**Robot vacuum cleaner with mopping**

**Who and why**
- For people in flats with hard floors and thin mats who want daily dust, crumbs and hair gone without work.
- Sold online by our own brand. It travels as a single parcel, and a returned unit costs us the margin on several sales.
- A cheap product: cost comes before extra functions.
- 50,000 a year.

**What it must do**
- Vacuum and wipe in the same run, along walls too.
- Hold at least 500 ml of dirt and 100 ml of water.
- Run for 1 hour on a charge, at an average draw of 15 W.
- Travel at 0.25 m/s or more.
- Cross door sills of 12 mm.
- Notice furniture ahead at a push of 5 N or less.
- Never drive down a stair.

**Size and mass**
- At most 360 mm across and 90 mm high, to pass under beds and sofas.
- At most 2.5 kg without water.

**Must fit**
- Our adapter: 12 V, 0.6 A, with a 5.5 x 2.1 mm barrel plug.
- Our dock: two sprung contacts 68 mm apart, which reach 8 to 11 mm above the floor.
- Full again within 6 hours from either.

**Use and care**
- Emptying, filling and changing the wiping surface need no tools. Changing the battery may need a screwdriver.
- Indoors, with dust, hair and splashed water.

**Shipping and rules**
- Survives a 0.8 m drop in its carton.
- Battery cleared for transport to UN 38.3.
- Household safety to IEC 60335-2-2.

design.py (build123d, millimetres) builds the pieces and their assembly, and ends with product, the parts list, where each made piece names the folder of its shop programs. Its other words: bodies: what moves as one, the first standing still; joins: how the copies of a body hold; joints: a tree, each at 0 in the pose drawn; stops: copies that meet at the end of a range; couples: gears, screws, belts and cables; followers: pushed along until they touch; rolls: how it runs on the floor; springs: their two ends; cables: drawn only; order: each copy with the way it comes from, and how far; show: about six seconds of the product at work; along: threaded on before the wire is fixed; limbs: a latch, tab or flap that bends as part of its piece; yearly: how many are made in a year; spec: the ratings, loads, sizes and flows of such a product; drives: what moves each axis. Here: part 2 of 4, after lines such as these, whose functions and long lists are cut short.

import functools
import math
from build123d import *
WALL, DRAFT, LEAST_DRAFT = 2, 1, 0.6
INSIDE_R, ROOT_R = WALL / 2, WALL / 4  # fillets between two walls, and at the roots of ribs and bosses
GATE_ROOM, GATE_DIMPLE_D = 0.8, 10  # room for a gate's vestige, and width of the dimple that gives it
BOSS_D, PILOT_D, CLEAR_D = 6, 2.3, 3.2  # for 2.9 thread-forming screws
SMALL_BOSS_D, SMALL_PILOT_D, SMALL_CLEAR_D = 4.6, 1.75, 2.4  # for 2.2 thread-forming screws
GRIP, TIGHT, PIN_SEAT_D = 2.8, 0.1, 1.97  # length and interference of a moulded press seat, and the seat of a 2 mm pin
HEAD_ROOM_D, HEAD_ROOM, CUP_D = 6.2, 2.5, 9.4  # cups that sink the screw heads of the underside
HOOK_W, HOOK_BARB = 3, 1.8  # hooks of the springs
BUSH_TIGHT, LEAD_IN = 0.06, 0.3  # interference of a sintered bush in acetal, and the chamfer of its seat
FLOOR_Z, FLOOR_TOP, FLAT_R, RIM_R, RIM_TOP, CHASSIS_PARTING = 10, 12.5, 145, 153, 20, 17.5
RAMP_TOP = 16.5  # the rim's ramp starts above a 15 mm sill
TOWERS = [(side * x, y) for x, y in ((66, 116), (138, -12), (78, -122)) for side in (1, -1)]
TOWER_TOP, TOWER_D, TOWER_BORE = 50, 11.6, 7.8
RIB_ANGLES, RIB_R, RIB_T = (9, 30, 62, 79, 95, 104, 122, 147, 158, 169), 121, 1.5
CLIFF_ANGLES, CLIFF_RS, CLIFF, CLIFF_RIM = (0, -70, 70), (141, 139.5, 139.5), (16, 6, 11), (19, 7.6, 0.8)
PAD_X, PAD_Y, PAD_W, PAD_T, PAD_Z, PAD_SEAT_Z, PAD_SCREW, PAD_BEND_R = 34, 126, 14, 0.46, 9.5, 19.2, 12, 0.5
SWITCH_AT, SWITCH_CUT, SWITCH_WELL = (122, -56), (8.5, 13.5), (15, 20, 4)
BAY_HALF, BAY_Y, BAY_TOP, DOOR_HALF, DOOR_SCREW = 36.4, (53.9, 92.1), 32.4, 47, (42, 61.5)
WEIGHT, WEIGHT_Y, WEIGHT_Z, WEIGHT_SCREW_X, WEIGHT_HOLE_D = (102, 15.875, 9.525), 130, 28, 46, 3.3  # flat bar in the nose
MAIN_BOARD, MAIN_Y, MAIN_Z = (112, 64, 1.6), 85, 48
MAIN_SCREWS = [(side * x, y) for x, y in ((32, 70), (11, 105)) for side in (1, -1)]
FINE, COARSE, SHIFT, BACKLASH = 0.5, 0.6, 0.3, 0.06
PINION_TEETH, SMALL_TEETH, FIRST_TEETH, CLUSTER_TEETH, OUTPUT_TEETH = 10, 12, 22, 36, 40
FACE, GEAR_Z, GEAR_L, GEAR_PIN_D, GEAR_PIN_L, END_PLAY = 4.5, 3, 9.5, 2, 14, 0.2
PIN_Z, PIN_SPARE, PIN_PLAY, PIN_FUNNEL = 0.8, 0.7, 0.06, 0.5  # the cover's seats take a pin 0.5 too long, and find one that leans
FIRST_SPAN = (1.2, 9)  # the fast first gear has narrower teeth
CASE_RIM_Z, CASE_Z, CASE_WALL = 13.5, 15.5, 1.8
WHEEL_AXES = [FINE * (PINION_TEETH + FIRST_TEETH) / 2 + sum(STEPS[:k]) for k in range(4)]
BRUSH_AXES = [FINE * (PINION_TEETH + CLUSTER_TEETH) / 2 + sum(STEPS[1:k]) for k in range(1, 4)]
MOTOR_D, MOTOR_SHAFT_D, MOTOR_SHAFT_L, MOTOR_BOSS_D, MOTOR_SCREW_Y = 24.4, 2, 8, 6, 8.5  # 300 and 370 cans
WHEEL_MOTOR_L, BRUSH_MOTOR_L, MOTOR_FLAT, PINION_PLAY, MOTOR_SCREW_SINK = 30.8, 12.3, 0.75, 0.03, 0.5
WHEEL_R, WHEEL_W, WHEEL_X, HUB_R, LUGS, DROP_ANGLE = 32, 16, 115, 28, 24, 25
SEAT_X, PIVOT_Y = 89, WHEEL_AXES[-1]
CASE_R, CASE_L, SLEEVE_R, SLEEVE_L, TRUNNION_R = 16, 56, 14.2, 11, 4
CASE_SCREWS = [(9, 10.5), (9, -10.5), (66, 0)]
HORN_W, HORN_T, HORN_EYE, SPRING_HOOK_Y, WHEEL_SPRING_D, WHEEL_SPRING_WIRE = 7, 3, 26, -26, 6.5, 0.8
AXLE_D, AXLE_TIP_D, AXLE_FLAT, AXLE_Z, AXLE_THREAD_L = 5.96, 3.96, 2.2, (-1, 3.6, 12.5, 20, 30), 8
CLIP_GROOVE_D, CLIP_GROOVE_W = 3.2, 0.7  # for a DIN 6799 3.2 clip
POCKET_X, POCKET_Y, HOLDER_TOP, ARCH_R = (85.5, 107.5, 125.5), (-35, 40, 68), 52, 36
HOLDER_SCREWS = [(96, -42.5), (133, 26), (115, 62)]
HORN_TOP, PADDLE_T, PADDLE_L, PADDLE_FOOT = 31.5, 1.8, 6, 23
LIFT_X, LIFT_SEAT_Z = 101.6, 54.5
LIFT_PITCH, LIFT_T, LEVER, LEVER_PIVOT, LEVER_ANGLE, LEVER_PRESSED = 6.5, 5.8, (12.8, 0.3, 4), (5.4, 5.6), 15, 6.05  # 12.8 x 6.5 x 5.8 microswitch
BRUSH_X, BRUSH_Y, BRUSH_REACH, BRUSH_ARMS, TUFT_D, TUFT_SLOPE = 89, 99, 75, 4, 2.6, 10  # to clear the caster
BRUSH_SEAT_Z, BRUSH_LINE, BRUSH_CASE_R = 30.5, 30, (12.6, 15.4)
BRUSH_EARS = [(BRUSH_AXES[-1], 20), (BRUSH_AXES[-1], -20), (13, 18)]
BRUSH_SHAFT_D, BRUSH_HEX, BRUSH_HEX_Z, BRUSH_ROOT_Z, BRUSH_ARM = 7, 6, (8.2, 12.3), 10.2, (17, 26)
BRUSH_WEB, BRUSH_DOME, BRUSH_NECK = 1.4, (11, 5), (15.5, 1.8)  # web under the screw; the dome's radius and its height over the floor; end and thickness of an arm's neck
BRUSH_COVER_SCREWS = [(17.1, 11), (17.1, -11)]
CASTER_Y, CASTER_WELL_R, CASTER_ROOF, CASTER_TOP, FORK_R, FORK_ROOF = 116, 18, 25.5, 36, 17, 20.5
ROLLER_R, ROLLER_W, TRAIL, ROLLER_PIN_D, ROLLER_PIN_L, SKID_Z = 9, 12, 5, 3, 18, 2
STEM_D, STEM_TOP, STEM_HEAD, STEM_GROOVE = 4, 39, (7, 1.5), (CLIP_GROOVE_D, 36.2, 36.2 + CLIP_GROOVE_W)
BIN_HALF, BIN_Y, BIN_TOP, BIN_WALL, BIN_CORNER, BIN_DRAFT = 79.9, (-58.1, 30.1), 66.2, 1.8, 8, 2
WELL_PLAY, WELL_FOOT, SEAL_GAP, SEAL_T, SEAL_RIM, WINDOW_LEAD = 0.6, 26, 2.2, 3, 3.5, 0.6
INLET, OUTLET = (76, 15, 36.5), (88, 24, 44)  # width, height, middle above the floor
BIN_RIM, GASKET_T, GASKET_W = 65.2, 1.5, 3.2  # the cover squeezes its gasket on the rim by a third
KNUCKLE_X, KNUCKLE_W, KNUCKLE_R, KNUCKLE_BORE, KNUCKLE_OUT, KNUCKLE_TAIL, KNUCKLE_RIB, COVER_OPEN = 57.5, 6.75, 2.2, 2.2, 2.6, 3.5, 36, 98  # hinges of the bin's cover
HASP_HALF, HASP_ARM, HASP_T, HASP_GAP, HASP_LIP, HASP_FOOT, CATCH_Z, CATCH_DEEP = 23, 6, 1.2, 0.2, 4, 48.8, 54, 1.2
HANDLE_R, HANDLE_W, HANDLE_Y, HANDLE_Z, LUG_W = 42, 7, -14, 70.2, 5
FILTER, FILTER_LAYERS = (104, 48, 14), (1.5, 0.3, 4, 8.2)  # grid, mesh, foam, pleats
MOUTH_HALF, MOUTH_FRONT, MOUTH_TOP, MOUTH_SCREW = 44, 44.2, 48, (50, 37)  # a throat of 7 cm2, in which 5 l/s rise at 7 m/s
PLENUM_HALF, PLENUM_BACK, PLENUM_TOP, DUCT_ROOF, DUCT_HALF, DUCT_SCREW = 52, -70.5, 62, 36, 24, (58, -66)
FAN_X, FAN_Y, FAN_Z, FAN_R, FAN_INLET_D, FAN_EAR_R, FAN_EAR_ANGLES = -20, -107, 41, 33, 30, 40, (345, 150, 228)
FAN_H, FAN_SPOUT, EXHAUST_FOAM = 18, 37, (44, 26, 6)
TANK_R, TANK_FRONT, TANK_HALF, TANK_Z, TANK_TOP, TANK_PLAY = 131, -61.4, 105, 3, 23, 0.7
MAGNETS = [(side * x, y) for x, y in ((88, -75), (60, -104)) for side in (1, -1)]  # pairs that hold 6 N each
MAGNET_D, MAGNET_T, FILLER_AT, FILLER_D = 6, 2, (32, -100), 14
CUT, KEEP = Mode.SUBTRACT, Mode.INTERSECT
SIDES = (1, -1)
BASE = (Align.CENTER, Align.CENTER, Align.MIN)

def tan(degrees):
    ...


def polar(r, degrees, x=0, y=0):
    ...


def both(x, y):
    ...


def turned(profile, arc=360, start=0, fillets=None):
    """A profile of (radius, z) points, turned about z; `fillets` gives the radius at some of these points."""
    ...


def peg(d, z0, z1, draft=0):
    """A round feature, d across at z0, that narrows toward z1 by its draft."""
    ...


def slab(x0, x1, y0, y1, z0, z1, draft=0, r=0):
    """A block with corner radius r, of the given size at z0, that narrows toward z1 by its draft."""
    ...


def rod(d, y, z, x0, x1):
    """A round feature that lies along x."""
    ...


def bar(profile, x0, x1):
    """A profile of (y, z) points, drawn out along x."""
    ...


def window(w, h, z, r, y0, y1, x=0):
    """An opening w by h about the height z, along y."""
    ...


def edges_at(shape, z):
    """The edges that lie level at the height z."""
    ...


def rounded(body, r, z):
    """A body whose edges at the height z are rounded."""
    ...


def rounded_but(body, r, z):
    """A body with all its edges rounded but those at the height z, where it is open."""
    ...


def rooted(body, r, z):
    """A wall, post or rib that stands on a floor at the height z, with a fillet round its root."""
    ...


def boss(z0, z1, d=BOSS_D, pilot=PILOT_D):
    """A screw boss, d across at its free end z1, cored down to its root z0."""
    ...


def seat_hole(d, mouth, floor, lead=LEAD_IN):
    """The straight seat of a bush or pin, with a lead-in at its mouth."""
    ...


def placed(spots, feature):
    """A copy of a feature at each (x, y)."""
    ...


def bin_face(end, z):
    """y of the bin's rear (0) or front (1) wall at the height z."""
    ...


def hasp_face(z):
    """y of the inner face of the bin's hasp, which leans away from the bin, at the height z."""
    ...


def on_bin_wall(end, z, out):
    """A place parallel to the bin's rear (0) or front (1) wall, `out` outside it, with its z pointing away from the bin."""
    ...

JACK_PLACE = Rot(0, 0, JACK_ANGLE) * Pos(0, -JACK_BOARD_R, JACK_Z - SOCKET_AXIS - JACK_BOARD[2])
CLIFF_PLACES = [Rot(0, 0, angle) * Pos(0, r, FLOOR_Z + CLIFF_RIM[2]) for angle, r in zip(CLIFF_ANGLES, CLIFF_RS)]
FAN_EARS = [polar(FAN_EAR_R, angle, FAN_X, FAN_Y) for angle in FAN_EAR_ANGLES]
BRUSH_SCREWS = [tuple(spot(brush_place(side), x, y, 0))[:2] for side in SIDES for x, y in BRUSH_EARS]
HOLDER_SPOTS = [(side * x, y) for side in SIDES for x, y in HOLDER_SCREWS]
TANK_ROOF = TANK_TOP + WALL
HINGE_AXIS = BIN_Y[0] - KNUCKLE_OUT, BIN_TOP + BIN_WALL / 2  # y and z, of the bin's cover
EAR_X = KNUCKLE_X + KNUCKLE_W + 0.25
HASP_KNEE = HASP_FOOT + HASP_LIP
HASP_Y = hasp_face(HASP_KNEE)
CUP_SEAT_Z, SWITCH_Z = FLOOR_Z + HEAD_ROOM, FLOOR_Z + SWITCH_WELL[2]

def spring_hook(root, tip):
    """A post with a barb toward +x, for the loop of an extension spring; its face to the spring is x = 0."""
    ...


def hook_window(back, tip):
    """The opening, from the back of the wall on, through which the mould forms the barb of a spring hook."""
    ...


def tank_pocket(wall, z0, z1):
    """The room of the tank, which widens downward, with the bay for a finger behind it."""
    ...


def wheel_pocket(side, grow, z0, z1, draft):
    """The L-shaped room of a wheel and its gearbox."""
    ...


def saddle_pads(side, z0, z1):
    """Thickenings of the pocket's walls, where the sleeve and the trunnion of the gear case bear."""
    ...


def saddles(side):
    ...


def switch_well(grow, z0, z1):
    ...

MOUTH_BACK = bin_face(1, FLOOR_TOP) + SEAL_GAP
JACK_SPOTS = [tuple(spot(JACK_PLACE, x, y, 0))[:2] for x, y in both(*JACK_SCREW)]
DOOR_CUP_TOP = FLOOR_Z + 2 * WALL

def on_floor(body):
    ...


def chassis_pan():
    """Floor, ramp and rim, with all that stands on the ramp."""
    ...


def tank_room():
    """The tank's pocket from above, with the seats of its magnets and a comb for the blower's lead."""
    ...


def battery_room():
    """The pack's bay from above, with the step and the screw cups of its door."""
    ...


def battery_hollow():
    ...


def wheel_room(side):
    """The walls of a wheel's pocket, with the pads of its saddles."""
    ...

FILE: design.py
def wheel_hollow(side):
    """The pocket itself, the lower halves of the saddles, and the opening in the floor."""
    (inner, step, outer), (rear, shoulder, _) = POCKET_X, POCKET_Y
    with BuildPart() as hollow:
        add(rounded_but(wheel_pocket(side, 0, WHEEL_R, FLOOR_TOP, LEAST_DRAFT), INSIDE_R, WHEEL_R))
        add(saddles(side))
        add(slab(side * (inner + 0.5), side * (outer - 0.5), rear + 0.5, shoulder - 0.5, FLOOR_Z, FLOOR_TOP + INSIDE_R, r=2))
        add(slab(side * (inner + 0.5), side * (step - 0.5), 0, shoulder + 7, FLOOR_Z, FLOOR_TOP + INSIDE_R, r=2))
    return hollow.part


@functools.cache
def make_chassis():
    caster = [(0, CASTER_Y)]
    with BuildPart() as chassis:
        add(chassis_pan())

        # Rooms that open downward: tank, battery, wheels, caster, switch, towers and screw cups
        add([tank_room(), battery_room()])
        add([*map(wheel_room, SIDES), *placed(caster, on_floor(peg(2 * (CASTER_WELL_R + WALL), FLOOR_TOP - 1, CASTER_ROOF + WALL, DRAFT)))])
        add([on_floor(switch_well(WALL, FLOOR_TOP - 1, SWITCH_Z + WALL)),
             *placed(caster, rooted(peg(STEM_D + 4.4, CASTER_ROOF + WALL, CASTER_TOP, DRAFT), INSIDE_R, CASTER_ROOF + WALL)),
             *placed(TOWERS, on_floor(peg(TOWER_D, FLOOR_TOP - 0.5, TOWER_TOP, DRAFT))),
             *placed(both(*MOUTH_SCREW), peg(CUP_D, FLOOR_TOP, CUP_SEAT_Z + WALL, DRAFT)),
             *placed(JACK_SPOTS, peg(SMALL_BOSS_D + 0.4, FLOOR_TOP - 0.5, FLOOR_TOP + 1, DRAFT))])
        add([*map(wheel_hollow, SIDES), turned([(FLAT_R, FLOOR_Z), (RIM_R, FLOOR_Z), (RIM_R - 0.1, RAMP_TOP)])], mode=CUT)  # nothing stands out under the ramp

        # Screw bosses, and the ribs that centre the bin
        bosses = [(HOLDER_SPOTS, FLOOR_TOP, WHEEL_R), (BRUSH_SCREWS, FLOOR_TOP, BRUSH_SEAT_Z - WALL), (MAIN_SCREWS[:2], BAY_TOP + WALL, MAIN_Z),
                  (MAIN_SCREWS[2:], CASTER_ROOF + WALL, MAIN_Z), ([*FAN_EARS[:2], *both(*DUCT_SCREW)], TANK_ROOF, DUCT_ROOF), (FAN_EARS[2:], FLOOR_TOP, DUCT_ROOF)]
        add([*[post for spots, root, top in bosses for post in placed(spots, rooted(boss(root - 0.6, top), ROOT_R, root))],
             *placed(both(WEIGHT_SCREW_X, WEIGHT_Y), on_floor(boss(FLOOR_TOP - 0.6, WEIGHT_Z))),
             *placed(both(PAD_X, PAD_Y - PAD_SCREW), boss(FLOOR_TOP - 0.6, PAD_SEAT_Z, SMALL_BOSS_D, SMALL_PILOT_D)),
             *placed(JACK_SPOTS, boss(FLOOR_TOP + 0.6, JACK_PLACE.position.Z, SMALL_BOSS_D, SMALL_PILOT_D)),
             *placed([(side * (POCKET_X[0] - 4), y) for side in SIDES for y in (-28, 2)], slab(-3, 3, -RIB_T / 2, RIB_T / 2, FLOOR_TOP, RIM_TOP, BIN_DRAFT))])

        # Hollows
        add([tank_pocket(0, FLOOR_Z, TANK_TOP), battery_hollow(), rounded(switch_well(0, FLOOR_Z, SWITCH_Z), INSIDE_R, SWITCH_Z),
             *placed(caster, rounded(peg(2 * CASTER_WELL_R, FLOOR_Z, CASTER_ROOF, DRAFT), INSIDE_R, CASTER_ROOF)),
             *placed(TOWERS, peg(TOWER_BORE, FLOOR_Z, TOWER_TOP - WALL, DRAFT)),
             *placed(both(*MOUTH_SCREW), peg(HEAD_ROOM_D, FLOOR_Z, CUP_SEAT_Z, DRAFT)),
             *placed(both(BRUSH_X, BRUSH_Y), peg(2 * BRUSH_CASE_R[1] + 0.2, BRUSH_SEAT_Z - CASE_Z - 0.2, RIM_TOP, -DRAFT)),  # clears the gearbox at the ramp
             *[place * slab(-CLIFF_RIM[0] / 2 - 0.1, CLIFF_RIM[0] / 2 + 0.1, -CLIFF_RIM[1] / 2 - 0.1, CLIFF_RIM[1] / 2 + 0.1, 0, -CLIFF_RIM[2], r=1.1) for place in CLIFF_PLACES]], mode=CUT)

        # Holes and openings
        add([*placed(caster, peg(STEM_D + 0.2, CASTER_ROOF, CASTER_TOP)),
             *placed(TOWERS, peg(CLEAR_D, TOWER_TOP - WALL, TOWER_TOP)),
             *placed(MAGNETS, peg(MAGNET_D + 0.1, TANK_TOP, TANK_TOP + MAGNET_T)),
             *placed(both(BRUSH_X, BRUSH_Y), peg(16, FLOOR_Z, FLOOR_TOP)),
             *placed([(0, sum(BIN_Y) / 2)], peg(GATE_DIMPLE_D, FLOOR_TOP, FLOOR_TOP - GATE_ROOM, 60)),  # clears the bin's gate
             *placed(both(*MOUTH_SCREW), peg(CLEAR_D, CUP_SEAT_Z, CUP_SEAT_Z + WALL)),
             *placed([SWITCH_AT], slab(-SWITCH_CUT[0] / 2, SWITCH_CUT[0] / 2, -SWITCH_CUT[1] / 2, SWITCH_CUT[1] / 2, SWITCH_Z, SWITCH_Z + WALL)),
             *[place * slab(-CLIFF[0] / 2 - 0.1, CLIFF[0] / 2 + 0.1, -CLIFF[1] / 2 - 0.1, CLIFF[1] / 2 + 0.1, 0, 2 * WALL) for place in CLIFF_PLACES]], mode=CUT)
        with BuildSketch(Plane.XY.offset(FLOOR_Z)):
            with Locations((0, (MOUTH_BACK + MOUTH_FRONT) / 2)):
                Rectangle(2 * (MOUTH_HALF - WALL), MOUTH_FRONT - MOUTH_BACK - 2 * WALL)
            with Locations(*both(PAD_X, PAD_Y)):
                Rectangle(PAD_W + 0.4, PAD_W + 0.4)
        extrude(amount=FLOOR_TOP - FLOOR_Z, mode=CUT)
    return chassis.part


def make_nose_weight():
    """Keeps the caster and the charging pads down against the pull of the drives and the water in the tail."""
    with BuildPart() as weight:
        Box(*WEIGHT, align=BASE)
        with Locations(*both(WEIGHT_SCREW_X, 0)):
            Cylinder(WEIGHT_HOLE_D / 2, WEIGHT[2], align=BASE, mode=CUT)
    return weight.part


def make_battery_door():
    with BuildPart() as door:
        with BuildSketch(Plane.XY.offset(FLOOR_Z)):
            with Locations((0, sum(BAY_Y) / 2)):
                RectangleRounded(2 * DOOR_HALF - 0.5, BAY_Y[1] - BAY_Y[0] - 0.5, 1.5)
            with Locations((DOOR_HALF, BAY_Y[1] - 10)):  # nail notch
                SlotOverall(10, 5, rotation=90, mode=CUT)
        extrude(amount=WALL)
        with Locations(*both(*DOOR_SCREW)):
            add(peg(CUP_D - 0.4, FLOOR_Z + WALL, DOOR_CUP_TOP, DRAFT))
            add(peg(HEAD_ROOM_D, FLOOR_Z, CUP_SEAT_Z, DRAFT), mode=CUT)
            add(peg(CLEAR_D, CUP_SEAT_Z, DOOR_CUP_TOP), mode=CUT)
    return door.part


PAD_TAG_Z, PAD_FLANGE = 16, 16


def make_charging_pad():
    """A contact face that stands through the floor, with a screwed flange behind and a solder tag in front."""
    half, t, r = PAD_W / 2, PAD_T, PAD_BEND_R
    with BuildPart() as pad:
        with BuildSketch(Plane.YZ) as section:
            Polygon((half, PAD_TAG_Z), (half - t, PAD_TAG_Z), (half - t, PAD_Z + t), (t - half, PAD_Z + t), (t - half, PAD_SEAT_Z + t), (-PAD_FLANGE, PAD_SEAT_Z + t),
                    (-PAD_FLANGE, PAD_SEAT_Z), (-half, PAD_SEAT_Z), (-half, PAD_Z), (half, PAD_Z), align=None)
            for radius, corners in ((r, [(half - t, PAD_Z + t), (t - half, PAD_Z + t), (-half, PAD_SEAT_Z)]), (r + t, [(half, PAD_Z), (-half, PAD_Z), (t - half, PAD_SEAT_Z + t)])):
                fillet([v for v in section.vertices() if any(math.dist((v.X, v.Y), c) < 0.01 for c in corners)], radius)
        extrude(amount=half, both=True)
        with Locations((0, -PAD_SCREW)):
            add(peg(SMALL_CLEAR_D, PAD_SEAT_Z, PAD_SEAT_Z + t), mode=CUT)
    return pad.part




def toothed(module, teeth, shift):
    """Outline of a 20 degree spur gear. A pinion (shift > 0) has a tooth on +x, a wheel a gap."""
    pitch, pressure = module * teeth / 2, math.radians(20)
    base, tip, root = pitch * math.cos(pressure), pitch + module * (1 + shift), pitch - module * (1.25 - shift)
    involute = lambda angle: math.tan(angle) - angle
    thick = module * (math.pi / 2 + 2 * shift * math.tan(pressure)) - BACKLASH
    half = lambda r: math.degrees(thick / 2 / pitch + involute(pressure) - involute(math.acos(min(base / r, 1))))
    start, step = max(base, root), 360 / teeth
    flank = [start, (start + tip) / 2, tip]
    edges = []
    for k in range(teeth):
        at = step * (k + 0.5 * (shift < 0))
        for way in SIDES:
            edges.append(Edge.make_three_point_arc(*[polar(r, at + way * half(r)) for r in flank]))
            if root < base:
                edges.append(Edge.make_line(polar(root, at + way * half(base)), polar(base, at + way * half(base))))
        edges.append(Edge.make_line(polar(tip, at - half(tip)), polar(tip, at + half(tip))))
        edges.append(Edge.make_line(polar(root, at + half(start)), polar(root, at + step - half(start))))
    return Face(Wire(edges))


def teeth_of(module, teeth, shift, z0, z1):
    with BuildPart() as ring:
        extrude(Pos(0, 0, z0) * toothed(module, teeth, shift), z1 - z0, dir=(0, 0, 1))
    return ring.part


def web_recess(hub, module, teeth, z0, z1):
    """Ring-shaped hollow in a wheel's face, between hub and rim."""
    rim, lean = module * (teeth / 2 - 3.55 - SHIFT), abs(z1 - z0) * tan(DRAFT)
    return turned([(hub, z0), (rim, z0), (rim - lean, z1), (hub + lean, z1)])


def cluster(wheel_module, wheel_teeth, pinion_module, hub, low=0, high=GEAR_L):
    """A wheel with the next stage's pinion on top of it; their teeth reach from low to high."""
    with BuildPart() as gear:
        add(teeth_of(wheel_module, wheel_teeth, -SHIFT, low, FACE))
        add(teeth_of(pinion_module, SMALL_TEETH, SHIFT, FACE, high))
        for d, z0, z1 in ((wheel_module * (wheel_teeth - 2.8 - 2 * SHIFT), low, 0), (2 * hub, high, GEAR_L)):  # rim and hub run on past narrow teeth
            if z0 != z1:
                add(peg(d, z0, z1, DRAFT))
        add(web_recess(hub, wheel_module, wheel_teeth, 0, FACE - WALL), mode=CUT)
        for end in (0, GEAR_L):
            add(peg(GEAR_PIN_D + 0.15, GEAR_L / 2, end, -LEAST_DRAFT), mode=CUT)
    return gear.part


def make_first_gear():
    return cluster(FINE, FIRST_TEETH, FINE, 2.1, *FIRST_SPAN)


def make_second_gear():
    return cluster(FINE, CLUSTER_TEETH, COARSE, 3)


def make_third_gear():
    return cluster(COARSE, CLUSTER_TEETH, COARSE, 3)


def flatted(d, flat, z0, z1, draft=0):
    """A round section with one flat, `flat` from its middle, that narrows toward z1 by its draft."""
    with BuildPart() as body:
        add(peg(d, z0, z1, draft))
        with Locations(Rot(0, 0, -90)):
            add(bar([(flat, z0), (flat - abs(z1 - z0) * tan(draft), z1), (d, z1), (d, z0)], -d, d), mode=CUT)
    return body.part


def make_axle_gear():
    _, start, end, _, _ = AXLE_Z
    with BuildPart() as gear:
        add(teeth_of(COARSE, OUTPUT_TEETH, -SHIFT, end - FACE, end))
        add(peg(8.3, end - FACE, start, LEAST_DRAFT))
        add(web_recess(4.8, COARSE, OUTPUT_TEETH, end, end - FACE + WALL), mode=CUT)
        for z0, z1, draft in ((end - GRIP, end, 0), (end - GRIP, start, -LEAST_DRAFT)):  # pressed on the flatted axle, between its shoulder and a clip
            add(flatted(AXLE_D - TIGHT, AXLE_FLAT - TIGHT / 2, z0, z1, draft), mode=CUT)
    return gear.part


def make_pinion():
    """Slides on the motor's flatted shaft up to the shoulder, and is fixed with retaining compound."""
    with BuildPart() as gear:
        add(teeth_of(FINE, PINION_TEETH, SHIFT, 0, FACE))
        add(flatted(MOTOR_SHAFT_D + PINION_PLAY, MOTOR_FLAT + PINION_PLAY / 2, 0, FACE), mode=CUT)
    return gear.part


AXLE_CHAMFER, AXLE_DRILL, AXLE_DRILL_L = 0.3, 2.5, 10


def make_axle():
    tip, gear, journal, seat, end = AXLE_Z
    r, small, c = AXLE_D / 2, AXLE_TIP_D / 2, AXLE_CHAMFER
    groove = [(small, gear - CLIP_GROOVE_W), (CLIP_GROOVE_D / 2, gear - CLIP_GROOVE_W), (CLIP_GROOVE_D / 2, gear)]
    with BuildPart() as axle:
        add(turned([(0, tip), (small - c, tip), (small, tip + c), *groove, (r - c, gear), (r, gear + c), (r, end - c), (r - c, end), (1.5, end),
                    (1.5, end - AXLE_THREAD_L), (AXLE_DRILL / 2, end - AXLE_THREAD_L), (AXLE_DRILL / 2, end - AXLE_DRILL_L), (0, end - AXLE_DRILL_L - AXLE_DRILL / 2 / tan(59))]))
        for z0, z1 in ((gear, journal), (seat, end)):
            add(slab(AXLE_FLAT, AXLE_D, -r, r, z0, z1), mode=CUT)
    return axle.part


def pear(r0, r1, length, z0, z1, draft=0):
    """Two circles `length` apart with their tangents, narrowing from z0 toward z1."""
    turn = math.degrees(math.acos((r0 - r1) / length))
    with BuildPart() as body:
        for z, less in ((z0, 0), (z1, abs(z1 - z0) * tan(draft))):
            with BuildSketch(Plane.XY.offset(z)):
                with BuildLine():
                    near = ThreePointArc(*[polar(r0 - less, a) for a in (turn, 180, -turn)])
                    far = ThreePointArc(*[polar(r1 - less, a, length) for a in (-turn, 0, turn)])
                    Line(near @ 1, far @ 0)
                    Line(far @ 1, near @ 0)
                make_face()
        loft(ruled=True)
    return body.part


CASE_LEAN = CASE_RIM_Z * tan(DRAFT)
THRUST_Z = GEAR_Z - END_PLAY, GEAR_Z + GEAR_L + END_PLAY


def case_tub(r0, r1, length, axes, screw_hole):
    """What both gear cases share: the motor's seat, the wall and the seats of the gear pins."""
    room = pear(r0 - CASE_WALL, r1 - CASE_WALL, length, CASE_RIM_Z, WALL, DRAFT)
    with BuildPart() as tub:
        add(pear(r0, r1, length, 0, CASE_RIM_Z, DRAFT))
        add(rounded(room, INSIDE_R, WALL), mode=CUT)
        with Locations(*[(x, 0) for x in axes]):
            add(peg(4.4, WALL, THRUST_Z[0]))
            add(seat_hole(PIN_SEAT_D, THRUST_Z[0], PIN_Z, 0.15), mode=CUT)
        add(peg(MOTOR_BOSS_D + 0.1, 0, WALL), mode=CUT)
        with Locations((0, MOTOR_SCREW_Y), (0, -MOTOR_SCREW_Y)):
            add(peg(screw_hole, 0, WALL), mode=CUT)
    return tub.part


def case_plate(r0, r1, length, axes):
    """What both gear covers share: the plate, its sealing lip and the sliding seats of the gear pins."""
    lip, floor = CASE_WALL + 0.15, PIN_Z + GEAR_PIN_L + PIN_SPARE
    with BuildPart() as plate:
        add(pear(r0 - CASE_LEAN, r1 - CASE_LEAN, length, CASE_RIM_Z, CASE_Z))
        add(pear(r0 - lip, r1 - lip, length, CASE_RIM_Z, THRUST_Z[1]))
        add(pear(r0 - lip - 1, r1 - lip - 1, length, CASE_RIM_Z, THRUST_Z[1]), mode=CUT)
        with Locations(*[(x, 0) for x in axes]):
            add(peg(4.4, CASE_RIM_Z, THRUST_Z[1]))
            add(peg(4.4, CASE_Z, floor + 1))
            add(seat_hole(GEAR_PIN_D + PIN_PLAY, THRUST_Z[1], floor, PIN_FUNNEL), mode=CUT)
    return plate.part


INNER_BUSH, OUTER_BUSH = (4, 8, 4), (6, 10, 6)  # sintered bushes: bore, outside, length


@functools.cache
def make_left_gear_case():
    """The suspension arm: its sleeve round the motor is the pivot. The spring pulls its horn, whose paddle works the lift switch."""
    seat = THRUST_Z[0] - 0.1
    with BuildPart() as case:
        add(case_tub(CASE_R, CASE_R, CASE_L, WHEEL_AXES[:-1], 2.7))
        bore, neck = (MOTOR_D / 2 + 0.1, 0), (SLEEVE_R, -2.9)
        sleeve = [(MOTOR_D / 2 - 2, 0), (MOTOR_D / 2 - 2, 1), (CASE_R - 0.3, 1), (CASE_R - 0.3, -2.9), neck, (SLEEVE_R - 0.1, -SLEEVE_L), (MOTOR_D / 2 + 0.25, -SLEEVE_L), bore]
        add(turned(sleeve, fillets={bore: 0.8, neck: ROOT_R}))  # the motor's chamfer clears the fillet of its seat
        with BuildSketch():
            with Locations((0, CASE_R - 1)):
                RectangleRounded(HORN_W, HORN_TOP - CASE_R + 1, 1, align=(Align.CENTER, Align.MIN))
            with Locations((0, HORN_EYE)):
                Circle(1.1, mode=CUT)
        extrude(amount=HORN_T)
        add(slab(-HORN_W / 2, PADDLE_T - HORN_W / 2, PADDLE_FOOT, HORN_TOP - 1, HORN_T, HORN_T + PADDLE_L, LEAST_DRAFT))
        with Locations((0, MOTOR_SCREW_Y), (0, -MOTOR_SCREW_Y)):
            add(peg(5.4, WALL, WALL - MOTOR_SCREW_SINK), mode=CUT)
        with Locations((PIVOT_Y, 0)):
            add(peg(INNER_BUSH[1] + 3.6, 0, seat))
            add(rooted(peg(INNER_BUSH[1] + 3.6, 0, -2.6), INSIDE_R, 0))
            add(seat_hole(INNER_BUSH[1] - BUSH_TIGHT, seat, seat - INNER_BUSH[2]), mode=CUT)
        with Locations(*CASE_SCREWS):
            add(boss(WALL - 0.6, CASE_RIM_Z, SMALL_BOSS_D, SMALL_PILOT_D))
    return case.part


def make_right_gear_case():
    return mirror(make_left_gear_case(), Plane.XZ)


def make_gear_cover():
    shoulder, bush_end = POCKET_X[1] - SEAT_X - 0.5, THRUST_Z[1] + OUTER_BUSH[2]
    with BuildPart() as cover:
        add(case_plate(CASE_R, CASE_R, CASE_L, WHEEL_AXES[:-1]))
        add(peg(2 * TRUNNION_R + 3, CASE_Z, shoulder))
        add(peg(2 * TRUNNION_R, shoulder, shoulder + 5, LEAST_DRAFT))
        add(peg(2 * TRUNNION_R - 3.6, CASE_RIM_Z, shoulder + 3.2, DRAFT), mode=CUT)
        with Locations((PIVOT_Y, 0)):
            add(peg(OUTER_BUSH[1] + 3.8, CASE_Z, bush_end + 1, DRAFT))
            add(peg(OUTER_BUSH[1] + 3.8, CASE_RIM_Z, THRUST_Z[1]))
            add(seat_hole(OUTER_BUSH[1] - BUSH_TIGHT, THRUST_Z[1], bush_end), mode=CUT)
            add(peg(OUTER_BUSH[0] + 1, bush_end, bush_end + 1, -DRAFT), mode=CUT)
        with Locations(*CASE_SCREWS):
            add(peg(SMALL_CLEAR_D, CASE_RIM_Z, CASE_Z), mode=CUT)
    return cover.part


WHEEL_MID = WHEEL_X - SEAT_X

@functools.cache
def make_wheel_hub():
    """About the wheel's middle plane; +z is outboard."""
    half, seat, end = WHEEL_W / 2, AXLE_Z[3] - WHEEL_MID, AXLE_Z[4] - WHEEL_MID
    corner = HUB_R - 2.1, half - WALL  # of rim and web
    with BuildPart() as hub:
        add(turned([(1.7, end), (1.7, end + 1.6), (7, end + 1.6), (9, half), (HUB_R - 0.15, half), (HUB_R, 1), (HUB_R + 1, 1), (HUB_R + 1, -1), (HUB_R, -1), (HUB_R - 0.15, -half),
                    (HUB_R - 1.8, -half), corner, (10, half - WALL), (8, end - 0.4), (5.3, end - 0.4), (5.1, seat), (1.7, seat)], fillets={corner: INSIDE_R}))
        with PolarLocations(0, 6):
            add(slab(4.6, HUB_R - 1.2, -0.7, 0.7, half - WALL + 0.1, -2, LEAST_DRAFT))
        add(turned([(0, end + 1.6), (7, end + 1.6), (9, half), (0, half)]), mode=CUT)
        add(flatted(AXLE_D + 0.02, AXLE_FLAT + 0.01, end, seat, -LEAST_DRAFT), mode=CUT)
    return hub.part


def hub_envelope():
    half = WHEEL_W / 2
    return turned([(0, half), (HUB_R - 0.15, half), (HUB_R, 1), (HUB_R + 1, 1), (HUB_R + 1, -1), (HUB_R, -1), (HUB_R - 0.15, -half), (0, -half)])


def make_tyre():
    half = WHEEL_W / 2
    with BuildPart() as tyre:
        add(turned([(0, half), (WHEEL_R - 1.2, half), (WHEEL_R - 0.1, half - 1.2), (WHEEL_R, 0), (WHEEL_R - 0.1, 1.2 - half), (WHEEL_R - 1.2, -half), (0, -half)]))
        add(hub_envelope(), mode=CUT)
        with PolarLocations(WHEEL_R, LUGS, 180 / LUGS):
            add(slab(-1.4, 1, -1.4, 1.4, 0, half, -DRAFT), mode=CUT)
            add(slab(-1.4, 1, -1.4, 1.4, 0, -half, -DRAFT), mode=CUT)
    return tyre.part


SPRING_X, SPRING_Z = SEAT_X + HORN_T / 2, WHEEL_R + HORN_EYE
HOLDER_HOOK, HOLDER_HOOK_TIP = Location((SPRING_X, SPRING_HOOK_Y, 0), (0, 0, -90)), SPRING_Z + 0.8 + HOOK_BARB
LIFT_Z = LIFT_SEAT_Z + LIFT_T / 2
# The paddle meets the lever 6 degrees before the arm's lower stop, so that only a lifted robot trips the switch
LIFT_Y = PIVOT_Y + (HORN_W / 2 - PADDLE_T) / math.cos(math.radians(DROP_ANGLE)) - (LIFT_Z + LEVER[2] / 2 - WHEEL_R) * tan(DROP_ANGLE) - LEVER_PRESSED
LIFT_HOLES = [(LIFT_X + end * LIFT_PITCH / 2, LIFT_Y) for end in SIDES]
HORN_SLOT_Y = PIVOT_Y - (HOLDER_TOP - WHEEL_R) * tan(DROP_ANGLE) - HORN_W / 2 / math.cos(math.radians(DROP_ANGLE))


def holder_shape(less, foot):
    """The hood over gearbox and tyre; `less` is 0 outside and the wall inside."""
    with BuildPart() as shape:
        add(slab(-200, 200, -200, 200, foot, HOLDER_TOP - less))
        add(rod(2 * (ARCH_R - less), 0, WHEEL_R, POCKET_X[1] - 10, 140) & slab(POCKET_X[1] - 3.8 + less, 200, -200, 200, foot, 70, LEAST_DRAFT))
        add(wheel_pocket(1, WALL - less, WHEEL_R, 70, LEAST_DRAFT), mode=KEEP)
    return shape.part


@functools.cache
def make_right_wheel_holder():
    """Closes the saddles, stops the arm both ways, and carries the spring's hook and the lift switch."""
    inner, step, outer = POCKET_X
    with BuildPart() as holder:
        add(holder_shape(0, WHEEL_R))
        fillet(holder.edges().filter_by(Edge.is_interior).filter_by_position(Axis.Z, HOLDER_TOP - 0.1, HOLDER_TOP + 0.1), INSIDE_R)
        add(saddle_pads(1, WHEEL_R, HOLDER_TOP - WALL))
        with BuildSketch(Plane.XY.offset(WHEEL_R)):
            for (x, y), turn in zip(HOLDER_SCREWS, (90, 180, 180)):
                with Locations(Location((x, y), turn)):
                    Circle(3.6)
                    Rectangle(7, 7.2, align=(Align.MIN, Align.CENTER))
                    Circle(CLEAR_D / 2, mode=CUT)
        extrude(amount=WALL)
        add(rounded_but(holder_shape(WALL, WHEEL_R), INSIDE_R, WHEEL_R), mode=CUT)
        add(saddles(1), mode=CUT)
        add(slab(inner - 1, step - 3, -1, 1, HOLDER_TOP - WALL, WHEEL_R + CASE_R))  # upper stop of the arm
        add(slab(SEAT_X - 0.8, SEAT_X + HORN_T + 0.8, HORN_SLOT_Y, PIVOT_Y + HORN_W / 2 + 0.8, HOLDER_TOP - WALL, HOLDER_TOP), mode=CUT)  # its rear end is the lower stop
        add(slab(SEAT_X, SEAT_X + HORN_T + PADDLE_L + 0.8, PIVOT_Y + HORN_W / 2 - PADDLE_T - 0.8, PIVOT_Y + HORN_W / 2 + 0.8, HOLDER_TOP - WALL, HOLDER_TOP), mode=CUT)  # lets the paddle through
        with Locations(HOLDER_HOOK):  # a boxed pedestal reaches up to the spring's loop, so that the post hardly bends
            add(slab(-3, 1, -1, 1, HOLDER_TOP, SPRING_Z - WHEEL_SPRING_D / 2 - 0.4, DRAFT))
            add(slab(0, 2 * HOOK_W + 2.4, -3.6, 3.6, HOLDER_TOP, SPRING_Z - WHEEL_SPRING_WIRE / 2 - 0.1, LEAST_DRAFT))
            add(spring_hook(HOLDER_TOP, HOLDER_HOOK_TIP))
            add(hook_window(HOLDER_TOP - WALL, HOLDER_HOOK_TIP), mode=CUT)
        with Locations(*LIFT_HOLES):
            add(peg(SMALL_BOSS_D, HOLDER_TOP, LIFT_SEAT_Z, DRAFT))
            add(peg(1.6, HOLDER_TOP - WALL, LIFT_SEAT_Z), mode=CUT)
    return holder.part


def make_left_wheel_holder():
    return mirror(make_right_wheel_holder(), Plane.YZ)


BRUSH_L, BRUSH_TOP_D = BRUSH_AXES[-1], 5.4


def make_brush_case():
    with BuildPart() as case:
        add(case_tub(*BRUSH_CASE_R, BRUSH_L, BRUSH_AXES[:-1], 2.2))
        with BuildSketch():
            for x, y in BRUSH_EARS:
                with Locations(Location((x, y), -math.copysign(90, y))):
                    Circle(3.5)
                    Rectangle(6, 7, align=(Align.MIN, Align.CENTER))
                    Circle(CLEAR_D / 2, mode=CUT)
        extrude(amount=WALL)
        with Locations((BRUSH_L, 0)):
            add(peg(BRUSH_TOP_D + 3.4, 0, THRUST_Z[0]))
            add(rooted(peg(BRUSH_TOP_D + 3.4, 0, -GATE_ROOM - 1.2), ROOT_R, 0))
            add(peg(BRUSH_TOP_D + 0.2, THRUST_Z[0], -GATE_ROOM), mode=CUT)  # the seat is deep enough for the gate on the journal's end
        with Locations(*BRUSH_COVER_SCREWS):
            add(peg(SMALL_PILOT_D + 1, WALL, CASE_RIM_Z), mode=CUT)
            add(boss(WALL - 0.6, CASE_RIM_Z, SMALL_BOSS_D, SMALL_PILOT_D))
    return case.part


def make_brush_cover():
    """Its collar stands on the chassis round the brush's hub, and keeps hair out."""
    floor = BRUSH_SEAT_Z - FLOOR_TOP
    with BuildPart() as cover:
        add(case_plate(*BRUSH_CASE_R, BRUSH_L, BRUSH_AXES[:-1]))
        with Locations((BRUSH_L, 0)):
            add(turned([(8.1, CASE_Z), (9.7, CASE_Z), (9.6, floor), (8.2, floor)]))
            add(peg(BRUSH_SHAFT_D + 3.6, CASE_Z, floor - 0.3))
            add(peg(BRUSH_SHAFT_D + 0.2, CASE_RIM_Z, floor), mode=CUT)
        with Locations((5, 0)):
            add(slab(-0.7, 0.7, -5, 5, CASE_Z, floor))  # foot
        with Locations(*BRUSH_COVER_SCREWS):
            add(peg(SMALL_BOSS_D + 0.6, THRUST_Z[1], CASE_RIM_Z), mode=CUT)
            add(peg(SMALL_CLEAR_D, CASE_RIM_Z, CASE_Z), mode=CUT)
    return cover.part


def hexagon(across_flats, z0, z1):
    with BuildPart() as body:
        with BuildSketch(Plane.XY.offset(z0)):
            RegularPolygon(across_flats / 2, 6, major_radius=False)
        extrude(amount=z1 - z0)
    return body.part


def make_brush_gear():
    """Output gear with the brush's shaft; the shaft's shoulder bears on the cover."""
    end, neck = (BRUSH_SEAT_Z - z for z in BRUSH_HEX_Z)
    shoulder = CASE_RIM_Z - END_PLAY
    with BuildPart() as gear:
        add(teeth_of(COARSE, OUTPUT_TEETH, -SHIFT, GEAR_Z, GEAR_Z + FACE))
        add(web_recess(4.2, COARSE, OUTPUT_TEETH, GEAR_Z, GEAR_Z + FACE - WALL), mode=CUT)
        add(peg(BRUSH_TOP_D, GEAR_Z, 0))
        add(peg(8.3, GEAR_Z + FACE, shoulder, LEAST_DRAFT))
        add(peg(BRUSH_SHAFT_D, shoulder, neck, LEAST_DRAFT))
        add(hexagon(BRUSH_HEX - 0.1, neck, end))
        add(peg(3.4, 0, end - 8, LEAST_DRAFT), mode=CUT)
        add(peg(SMALL_PILOT_D, end - 8, end), mode=CUT)
    return gear.part


TUFT_PLACES = [Rot(0, 0, 360 / BRUSH_ARMS * (k + 0.5)) * Location((0, 0, BRUSH_ROOT_Z), (0, 90 + TUFT_SLOPE, 0)) for k in range(BRUSH_ARMS)]


def straight_tuft():
    return peg(TUFT_D, BRUSH_ARM[0], BRUSH_REACH)


def make_tuft():
    knee, lift = BRUSH_ARM[1] + 1, BRUSH_REACH * tan(TUFT_SLOPE) - (BRUSH_ROOT_Z - TUFT_D / 2) / math.cos(math.radians(TUFT_SLOPE))
    with BuildPart() as tuft:
        with BuildLine(Plane.XZ) as path:
            Line((0, BRUSH_ARM[0]), (0, knee))
            TangentArc((0, knee), (-lift, BRUSH_REACH), tangent=(0, 1))
        with BuildSketch(Plane.XY.offset(BRUSH_ARM[0])):
            Circle(TUFT_D / 2)
        sweep(path=path.line)
    return tuft.part


def make_brush_hub():
    """A dome that rides over edges, with its screw sunk in it; the soft arms fold up at their flat necks. The hexagon carries the torque."""
    (low, high), (r, foot), (neck, t) = BRUSH_HEX_Z, BRUSH_DOME, BRUSH_NECK
    cone = lambda r, up: (r, BRUSH_ROOT_Z - r * tan(TUFT_SLOPE) + up)
    with BuildPart() as hub:
        add(turned([(0, high), (5.7, high), (5.8, FLOOR_Z - 0.6), cone(r - 0.1, 1), cone(r, 0), (3.6, foot), (0, foot)]))
        with Locations(*TUFT_PLACES):
            add(slab(-t / 2, t / 2, -1.9, 1.9, r - 4, neck + 0.5))
            add(peg(TUFT_D + 1.8, neck, BRUSH_ARM[1]))
            add(straight_tuft(), mode=CUT)
        add(hexagon(BRUSH_HEX + 0.05, low, high + 1), mode=CUT)
        add(peg(SMALL_CLEAR_D, low - BRUSH_WEB, low), mode=CUT)
        add(peg(4.6, foot, low - BRUSH_WEB), mode=CUT)
    return hub.part


FORK_SKIRT_Z = 11.5


def make_caster_fork():
    """Its cheeks are skids that lift the roller onto a sill."""
    top, inner = FORK_ROOF + WALL, ROLLER_W / 2 + 0.2
    with BuildPart() as fork:
        add(turned([(0, FORK_ROOF), (FORK_R - 1.9, FORK_ROOF), (FORK_R - 1.7, FORK_SKIRT_Z), (FORK_R, FORK_SKIRT_Z), (FORK_R - 0.2, top - 1), (FORK_R - 1.2, top), (4.2, top), (4.1, CASTER_ROOF), (0, CASTER_ROOF)]))
        cheek = bar([(-15, FORK_ROOF), (-15, FORK_SKIRT_Z), (-TRAIL - 3, SKID_Z), (4 - TRAIL, SKID_Z), (15, FORK_SKIRT_Z), (15, FORK_ROOF)], -12, 12)
        for side in SIDES:
            add(cheek & slab(side * inner, side * (inner + 3), -20, 20, FORK_ROOF, 0, LEAST_DRAFT) & peg(2 * FORK_R - 2, 0, FORK_ROOF))
        under_roof = fork.edges().filter_by_position(Axis.Z, FORK_SKIRT_Z + 1, FORK_ROOF + 0.1)
        fillet([edge for edge in under_roof if math.hypot((edge @ 0.5).X, (edge @ 0.5).Y) < FORK_R - 1], INSIDE_R)
        add(rod(ROLLER_PIN_D - TIGHT, -TRAIL, ROLLER_R, -10, 10), mode=CUT)
        add(peg(STEM_D - TIGHT, FORK_ROOF, CASTER_ROOF), mode=CUT)
    return fork.part


def make_caster_roller():
    half, bore = ROLLER_W / 2, ROLLER_PIN_D / 2 + 0.1
    with BuildPart() as roller:
        with BuildSketch(Plane.XZ):
            with BuildLine():
                tread = ThreePointArc((ROLLER_R - 1.2, half), (ROLLER_R, 0), (ROLLER_R - 1.2, -half))
                hollow = [(bore + half * tan(LEAST_DRAFT), half), (bore + 1.5, half), (bore + 1.6, 1), (ROLLER_R - 2.6, 1), (ROLLER_R - 2.5, half)]
                Polyline(tread @ 1, *[(r, -z) for r, z in hollow[::-1]], (bore, 0), *hollow, tread @ 0)
            make_face()
        revolve(axis=Axis.Z)
    return roller.part


def stem_profile(grooved=True):
    (head, high), (groove, low, top), r = STEM_HEAD, STEM_GROOVE, STEM_D / 2
    neck = [(r, low), (groove / 2, low), (groove / 2, top), (r, top)] if grooved else []
    return [(0, FORK_ROOF - high), (head / 2 - 0.3, FORK_ROOF - high), (head / 2, FORK_ROOF - high + 0.3), (head / 2, FORK_ROOF), (r, FORK_ROOF), *neck, (r, STEM_TOP - 0.4), (r - 0.4, STEM_TOP), (0, STEM_TOP)]


def make_caster_stem():
    """Its shank and the fork's thrust face run in silicone grease, which ABS bears"""
    return turned(stem_profile())



SCRAPER_T, SCRAPER_HALF = 1.5, MOUTH_HALF - WALL - 0.4


def mouth_shape(less):
    with BuildPart() as hood:
        add(slab(less - MOUTH_HALF, MOUTH_HALF - less, MOUTH_BACK + less, MOUTH_FRONT - less, FLOOR_TOP, MOUTH_TOP - less, BIN_DRAFT))
        fillet(hood.edges().group_by(Axis.Z)[-1].sort_by(Axis.Y)[-1], 8 - less)
    return hood.part


def make_suction_mouth():
    with BuildPart() as mouth:
        add(mouth_shape(0))
        seat = CUP_SEAT_Z + WALL
        for side in SIDES:  # bosses, whose feet centre on the chassis' cups
            with Locations((side * MOUTH_SCREW[0], MOUTH_SCREW[1])):
                add(slab(-side * 7, 0, -0.8, 0.8, FLOOR_TOP, seat + 8, DRAFT))
                add(peg(CUP_D + 3.6, FLOOR_TOP, seat + 1.6, DRAFT))
                add(peg(BOSS_D + 0.3, seat, seat + 9.6, DRAFT))
                add(peg(CUP_D + 0.3, FLOOR_TOP, seat, DRAFT), mode=CUT)
                add(peg(PILOT_D, seat, seat + 8.2), mode=CUT)
        add(mouth_shape(WALL), mode=CUT)
        add(window(INLET[0], INLET[1], INLET[2], 2, MOUTH_BACK - 1, MOUTH_BACK + 5), mode=CUT)
        add(slab(-SCRAPER_HALF - 0.2, SCRAPER_HALF + 0.2, MOUTH_BACK - 1, MOUTH_BACK + 3, FLOOR_TOP, FLOOR_TOP + SCRAPER_T - 0.2), mode=CUT)  # pinches the scraper
    return mouth.part


def scraper_profile():
    """A lip that trails to the floor, on a flange whose heel hooks behind the mouth's wall."""
    back, heel, t, top = MOUTH_BACK + WALL + 0.1, MOUTH_BACK - 0.1, SCRAPER_T, FLOOR_TOP + SCRAPER_T
    return [(heel - t, FLOOR_TOP), (back, FLOOR_TOP), (back, FLOOR_Z - 1), (back - 4, 0.8), (back - 3, 0.5), (back + t, FLOOR_Z - 1.3), (back + t, top),
            (heel, top), (heel, top + 2), (heel - t, top + 2)]


def make_scraper():
    """Two raked cheeks close the ends of the mouth: all air comes in from ahead, and no dirt spills off the lip."""
    _, root, knee, foot, *_ = scraper_profile()
    reach = MOUTH_FRONT - WALL - root[0] - 1.4
    with BuildPart() as scraper:
        add(bar(scraper_profile(), -SCRAPER_HALF, SCRAPER_HALF))
        cheek = [*[(y + 0.5, z) for y, z in (root, knee, foot)], *[(y + reach, z) for y, z in (foot, knee, root)]]
        for side in SIDES:
            add(bar(cheek, side * (SCRAPER_HALF - SCRAPER_T), side * SCRAPER_HALF))
    return scraper.part


def frame_seal(w, h, rim):
    """Very soft microcellular foam (12 kPa at this squeeze) with a slip film: the two drag on the bin with under 6 N."""
    with BuildPart() as seal:
        with BuildSketch():
            RectangleRounded(w + 2 * rim, h + 2 * rim, 3)
            RectangleRounded(w, h, 2, mode=CUT)
        extrude(amount=SEAL_T)
    return seal.part


def make_inlet_seal():
    return frame_seal(*INLET[:2], SEAL_RIM)


def make_outlet_seal():
    return frame_seal(*OUTLET[:2], SEAL_RIM)


def duct_front(out):
    """All that lies on the bin's side of a plane `out` behind the bin's rear wall."""
    return bar([(bin_face(0, z) - out, z) for z in (0, 80)] + [(0, 80), (0, 0)], -100, 100)


DUCT_FOOT, DUCT_SEAL_T, DUCT_SEAL_W = TANK_ROOF + 1, 1.5, 3


def duct_room():
    with BuildPart() as room:
        add(slab(FAN_X - DUCT_HALF + WALL, FAN_X + DUCT_HALF - WALL, FAN_Y - DUCT_HALF + WALL, -30, TANK_ROOF, DUCT_ROOF, DRAFT, DUCT_HALF - WALL - 2))
        add(slab(WALL + 0.2 - PLENUM_HALF, PLENUM_HALF - WALL - 0.2, PLENUM_BACK + WALL + 0.2, -30, TANK_ROOF, PLENUM_TOP - WALL, LEAST_DRAFT))
        add(duct_front(SEAL_GAP + WALL), mode=CUT)
    return room.part


def make_fan_duct():
    """Leads from the bin's outlet down and under the blower; the chassis is its floor, and a foam frame seals its foot."""
    roof = DUCT_ROOF + WALL
    with BuildPart() as duct:
        for z0, z1, draft in ((DUCT_ROOF, DUCT_FOOT, DRAFT), (DUCT_ROOF, roof, 0)):
            add(slab(FAN_X - DUCT_HALF, FAN_X + DUCT_HALF, FAN_Y - DUCT_HALF, -30, z0, z1, draft, DUCT_HALF - 2))
            add(slab(-PLENUM_HALF, PLENUM_HALF, PLENUM_BACK, -30, z0, z1, draft))
        plenum = slab(-PLENUM_HALF, PLENUM_HALF, PLENUM_BACK, -30, roof, PLENUM_TOP, LEAST_DRAFT)
        add(rounded(plenum, WALL, PLENUM_TOP))
        add(rooted(plenum, INSIDE_R, roof) & slab(FAN_X - DUCT_HALF, FAN_X + DUCT_HALF, FAN_Y, PLENUM_BACK + 1, roof, roof + 2 * INSIDE_R))
        with BuildSketch(Plane.XY.offset(DUCT_ROOF)):
            for x, y in FAN_EARS:
                SlotCenterPoint(((x + FAN_X) / 2, (y + FAN_Y) / 2), (x, y), 10)
            with Locations((0, DUCT_SCREW[1])):
                SlotCenterToCenter(2 * DUCT_SCREW[0], 7)
        extrude(amount=WALL)
        add(duct_front(SEAL_GAP), mode=CUT)
        add(rounded_but(duct_room(), INSIDE_R, TANK_ROOF), mode=CUT)
        add(window(*OUTLET, 2, BIN_Y[0] - 6, BIN_Y[0] + 2), mode=CUT)
        with Locations((FAN_X, FAN_Y)):
            add(peg(FAN_INLET_D, DUCT_ROOF, roof), mode=CUT)
        with Locations(*FAN_EARS, *both(*DUCT_SCREW)):
            add(peg(CLEAR_D, DUCT_ROOF, roof), mode=CUT)
    return duct.part


def make_duct_seal():
    front = bin_face(0, DUCT_FOOT) - SEAL_GAP
    with BuildPart() as seal:
        for grow, edge, mode in ((0.4, front, Mode.ADD), (0.4 - DUCT_SEAL_W, front - DUCT_SEAL_W, CUT)):
            with BuildSketch():
                with Locations((FAN_X, FAN_Y - DUCT_HALF - grow)):
                    RectangleRounded(2 * (DUCT_HALF + grow), 100, DUCT_HALF - 2 + grow, align=(Align.CENTER, Align.MIN))
                with Locations((0, PLENUM_BACK - grow)):
                    Rectangle(2 * (PLENUM_HALF + grow), 100, align=(Align.CENTER, Align.MIN))
                with Locations((0, edge)):
                    Rectangle(200, 200, align=(Align.CENTER, Align.MIN), mode=CUT)
            extrude(amount=DUCT_SEAL_T, mode=mode)
    return seal.part


FAN_COLLAR = FAN_INLET_D, FAN_INLET_D + 14


def make_fan_seal():
    return ring(*FAN_COLLAR, SEAL_T, 0)


def pad(w, h, t, r=2):
    return slab(-w / 2, w / 2, -h / 2, h / 2, 0, t, r=r)


def make_exhaust_foam():
    return pad(*EXHAUST_FOAM)


def make_battery_pad():
    return pad(50, 14, 2)


def bin_shape(less, z0, z1):
    less += (BIN_TOP - z0) * tan(BIN_DRAFT)
    return slab(less - BIN_HALF, BIN_HALF - less, BIN_Y[0] + less, BIN_Y[1] - less, z0, z1, BIN_DRAFT, BIN_CORNER - less)


BIN_FLOOR = FLOOR_TOP + BIN_WALL
FILTER_Z = BIN_FLOOR + FILTER[1] / 2 + 0.1


def filter_face(z):
    """y of the filter frame's front at the height z."""
    return bin_face(0, z) + BIN_WALL + FILTER[2] + 0.2


GUIDE_TOP = BIN_TOP - 10


def guide_face(z):
    """y of the face of the filter's guides that its wedges bear on."""
    return filter_face(BIN_FLOOR) + 1 + (z - BIN_FLOOR) * tan(LEAST_DRAFT)


def bin_openings(end):
    """The windows in the bin's rear (0) or front (1) wall, chamfered so that they glide over the seals."""
    w, h, z = (OUTLET, INLET)[end]
    w, xs = (w, [0]) if end else (w / 3 - 2, [k * (w / 3 + 1) for k in (-1, 0, 1)])
    with BuildPart() as openings:
        with Locations(*[on_bin_wall(end, z, -WINDOW_LEAD) * Pos(x, 0) for x in xs]):
            add(slab(-w / 2, w / 2, -h / 2, h / 2, 0, -BIN_WALL, BIN_DRAFT + DRAFT, 2))
            add(slab(-w / 2, w / 2, -h / 2, h / 2, 0, WINDOW_LEAD + 0.2, -45, 2))
    return openings.part


def hinge_pin_room(d, side, x0, x1):
    return rod(d, *HINGE_AXIS, side * x0, side * x1)


def bin_tub():
    """Floor and walls, with the filter's two guides, whose returns wedge it against the outlet."""
    x, back = FILTER[0] / 2 + 0.2, guide_face(BIN_FLOOR)
    with BuildPart() as tub:
        add(rounded(bin_shape(0, BIN_RIM, FLOOR_TOP), 1.5 * BIN_WALL, FLOOR_TOP))
        add(bin_shape(BIN_WALL, BIN_RIM, BIN_FLOOR), mode=CUT)
        for side in SIDES:
            add(slab(side * x, side * (x + 2), BIN_Y[0], back + 2, BIN_FLOOR, GUIDE_TOP, LEAST_DRAFT) & bin_shape(BIN_WALL / 2, BIN_RIM, FLOOR_TOP))
            add(slab(side * (x - 3), side * (x + 2), back, back + 2, BIN_FLOOR, GUIDE_TOP, LEAST_DRAFT))
        fillet(tub.edges().filter_by_position(Axis.Z, BIN_FLOOR - 0.1, GUIDE_TOP - 1).filter_by(Edge.is_interior), BIN_WALL / 2)
    return tub.part


@functools.cache
def make_bin():
    (y, z), r = HINGE_AXIS, KNUCKLE_R
    with BuildPart() as tub:
        add(bin_tub())
        half, nose = HASP_HALF - HASP_ARM - 0.5, hasp_face(CATCH_Z) + CATCH_DEEP
        root = bin_face(1, CATCH_Z) - 0.5
        add(bar([(root, CATCH_Z), (nose, CATCH_Z), (nose, CATCH_Z + 0.8), (root, CATCH_Z + 7)], -half, half))  # catch of the hasp
        for side in SIDES:  # ears of the hinges
            gusset = bar([(y - r, BIN_RIM), (BIN_Y[0] + 1, BIN_RIM), (BIN_Y[0] + 1, BIN_RIM - 7)], side * (EAR_X - 1), side * (EAR_X + LUG_W + 1))
            add(gusset & slab(side * EAR_X, side * (EAR_X + LUG_W), y - 5, y + 5, BIN_RIM, BIN_RIM - 8, LEAST_DRAFT))
            add(bar([(y - r, BIN_RIM), (y + r, BIN_RIM), (y + r, z), (y - r, z)], side * EAR_X, side * (EAR_X + LUG_W)))
            add(hinge_pin_room(2 * r, side, EAR_X, EAR_X + LUG_W))
            add(hinge_pin_room(PIN_SEAT_D, side, EAR_X, EAR_X + LUG_W), mode=CUT)
        add([bin_openings(0), bin_openings(1)], mode=CUT)
    return tub.part


COVER_TOP, SKIRT_DEEP = BIN_TOP + BIN_WALL, 8
LUG_X = HANDLE_R + HANDLE_W / 2 + 0.25
HASP_INSIDE = [*[(hasp_face(z), z) for z in (BIN_TOP, HASP_KNEE - 0.6)], (HASP_Y + HASP_LIP - 0.4, HASP_FOOT)]


def hasp_window():
    """The room between the hasp's two arms, down to the bar that hooks under the catch."""
    half = HASP_HALF - HASP_ARM
    return slab(-half, half, BIN_Y[1] + 0.1, HASP_Y + HASP_T + HASP_LIP + 1, CATCH_Z - 0.05, COVER_TOP + 1, -LEAST_DRAFT)


def make_bin_cover():
    """Hinged behind; in front a thumb draws the flared lip of the hasp off its catch with about 8 N."""
    inset, foot, (y, z), r = GASKET_W + 0.2, BIN_TOP - SKIRT_DEEP, HINGE_AXIS, KNUCKLE_R
    with BuildPart() as cover:
        add(slab(-BIN_HALF, BIN_HALF, *BIN_Y, BIN_TOP, COVER_TOP, r=BIN_CORNER))
        for less, z0, z1, mode in ((inset, BIN_TOP, foot, Mode.ADD), (inset + 1.3, foot, BIN_TOP, CUT)):  # stiffening skirt
            add(slab(less - BIN_HALF, BIN_HALF - less, BIN_Y[0] + less, BIN_Y[1] - less, z0, z1, LEAST_DRAFT, BIN_CORNER - less), mode=mode)
        add(slab(-FILTER[0] / 2 - 0.5, FILTER[0] / 2 + 0.5, BIN_Y[0], BIN_Y[0] + 8, foot, FILTER_Z + FILTER[1] / 2 + 0.6, LEAST_DRAFT), mode=CUT)  # passes over the filter
        lip, out = HASP_INSIDE[-1][0] + HASP_T, HASP_Y + HASP_T
        hasp = [(BIN_Y[1] - 1, COVER_TOP), (BIN_Y[1] - 1, BIN_TOP), *HASP_INSIDE, (lip, HASP_FOOT), (lip, HASP_FOOT + 0.5), (out, HASP_KNEE), (hasp_face(COVER_TOP) + HASP_T, COVER_TOP)]
        add(bar(hasp, -HASP_HALF, HASP_HALF) & slab(-HASP_HALF, HASP_HALF, 0, 50, HASP_FOOT, COVER_TOP, LEAST_DRAFT))
        add(hasp_window(), mode=CUT)
        for side in SIDES:
            x0, x1 = side * KNUCKLE_X, side * (KNUCKLE_X + KNUCKLE_W)  # knuckles, whose tails stop the open cover on the bin's wall; a rib leads that load into the plate
            rib = [(y + KNUCKLE_RIB, BIN_TOP), (y + KNUCKLE_RIB, COVER_TOP), (y + KNUCKLE_RIB / 4, z + r + 0.5), (y, z + r + 0.5)]
            add(bar([*rib, (y - KNUCKLE_TAIL, z + 1), (y - KNUCKLE_TAIL, z - r), (y, z - r), (y, BIN_TOP)], x0, x1))
            add(rod(2 * r, y, z, x0, x1))
            add(rod(KNUCKLE_BORE, y, z, x0, x1), mode=CUT)
            add(slab(side * LUG_X, side * (LUG_X + LUG_W), HANDLE_Y - 3, HANDLE_Y + 3, COVER_TOP, HANDLE_Z + 2.4, DRAFT))  # lugs of the handle
            add(rod(PIN_SEAT_D, HANDLE_Y, HANDLE_Z, side * (LUG_X - 1), side * (LUG_X + LUG_W + 1)), mode=CUT)
    return cover.part


def make_bin_gasket():
    with BuildPart() as gasket:
        for less, mode in ((0, Mode.ADD), (GASKET_W, CUT)):
            add(slab(less - BIN_HALF, BIN_HALF - less, BIN_Y[0] + less, BIN_Y[1] - less, 0, GASKET_T, r=BIN_CORNER - less), mode=mode)
    return gasket.part


HANDLE_PIN_L = 12


def make_bin_handle():
    """About its pivot, folded forward."""
    with BuildPart() as handle:
        with BuildSketch(Plane.XY.offset(-1.2)):
            Circle(HANDLE_R + HANDLE_W / 2 - 0.2)
            Circle(HANDLE_R - HANDLE_W / 2 + 0.2, mode=CUT)
            Rectangle(200, 100, align=(Align.CENTER, Align.MAX), mode=CUT)
            with Locations((0, HANDLE_R - 2)):
                Rectangle(200, 100, align=(Align.CENTER, Align.MIN), mode=CUT)
            with Locations((0, HANDLE_R - 2 - HANDLE_W / 2)):
                SlotOverall(44, HANDLE_W)
        extrude(amount=2.4)
        add(rod(2 * (HANDLE_Z - COVER_TOP), HANDLE_R - 2 - HANDLE_W / 2, 0, -12, 12))  # bead that lies on the cover
        for side in SIDES:
            add(rod(4.1, 0, 0, side * (HANDLE_R - HANDLE_W / 2), side * (HANDLE_R + HANDLE_W / 2)))
            add(rod(2.2, 0, 0, side * (HANDLE_R - HANDLE_W / 2), side * (HANDLE_R + HANDLE_W / 2)), mode=CUT)
    return handle.part


FLAP = (INLET[0] + 8, INLET[1] + 10, 0.5)


def make_flap():
    return pad(*FLAP)


FILTER_WALL, FILTER_BEVEL = 1.5, 0.7
FILTER_PLACE = on_bin_wall(0, FILTER_Z, -BIN_WALL - FILTER[2])
FILTER_ROOM = [size - 2 * FILTER_WALL - 0.2 for size in FILTER[:2]]


def make_filter_frame():
    """A tray with a grid for its floor; the dirty side is z = 0. The foam presses its two wedges on the bin's guides, so it stays when the bin is tipped out."""
    w, h, deep = FILTER
    grid = FILTER_LAYERS[0]
    with BuildPart() as frame:
        add(slab(-w / 2, w / 2, -h / 2, h / 2, deep, 0, LEAST_DRAFT, 2.5))
        chamfer(edges_at(frame.part, deep), FILTER_BEVEL)  # clears the bin's fillets
        add(slab(FILTER_WALL - w / 2, w / 2 - FILTER_WALL, FILTER_WALL - h / 2, h / 2 - FILTER_WALL, deep, grid, LEAST_DRAFT, 1), mode=CUT)
        with BuildSketch():
            with GridLocations(24, 20, 4, 2):
                RectangleRounded(22, 18, 1.5)
        extrude(amount=grid, mode=CUT)
        ends = [(FILTER_PLACE.inverse() * Pos(0, guide_face(z), z)).position for z in (BIN_FLOOR + 5, GUIDE_TOP)]
        wedge = [(ends[0].Y - 2, 0), *[(end.Y, end.Z) for end in ends], (ends[1].Y, 0)]
        for side in SIDES:
            add(bar(wedge, side * (w / 2 - 2.1), side * (w / 2 - 0.7)))
        add(slab(-10, 10, h / 2 - 1.7, h / 2 - 0.3, 0, -5, LEAST_DRAFT))  # lip for a finger
    return frame.part


def make_filter_mesh():
    return pad(*[size - 0.4 for size in FILTER_ROOM], FILTER_LAYERS[1], 1)


def make_filter_foam():
    """Larger than its room: it seals at the frame's wall and presses the pleated pack against the bin's."""
    return pad(*[size + 1 for size in FILTER_ROOM], FILTER_LAYERS[2] + 1.5, 1)
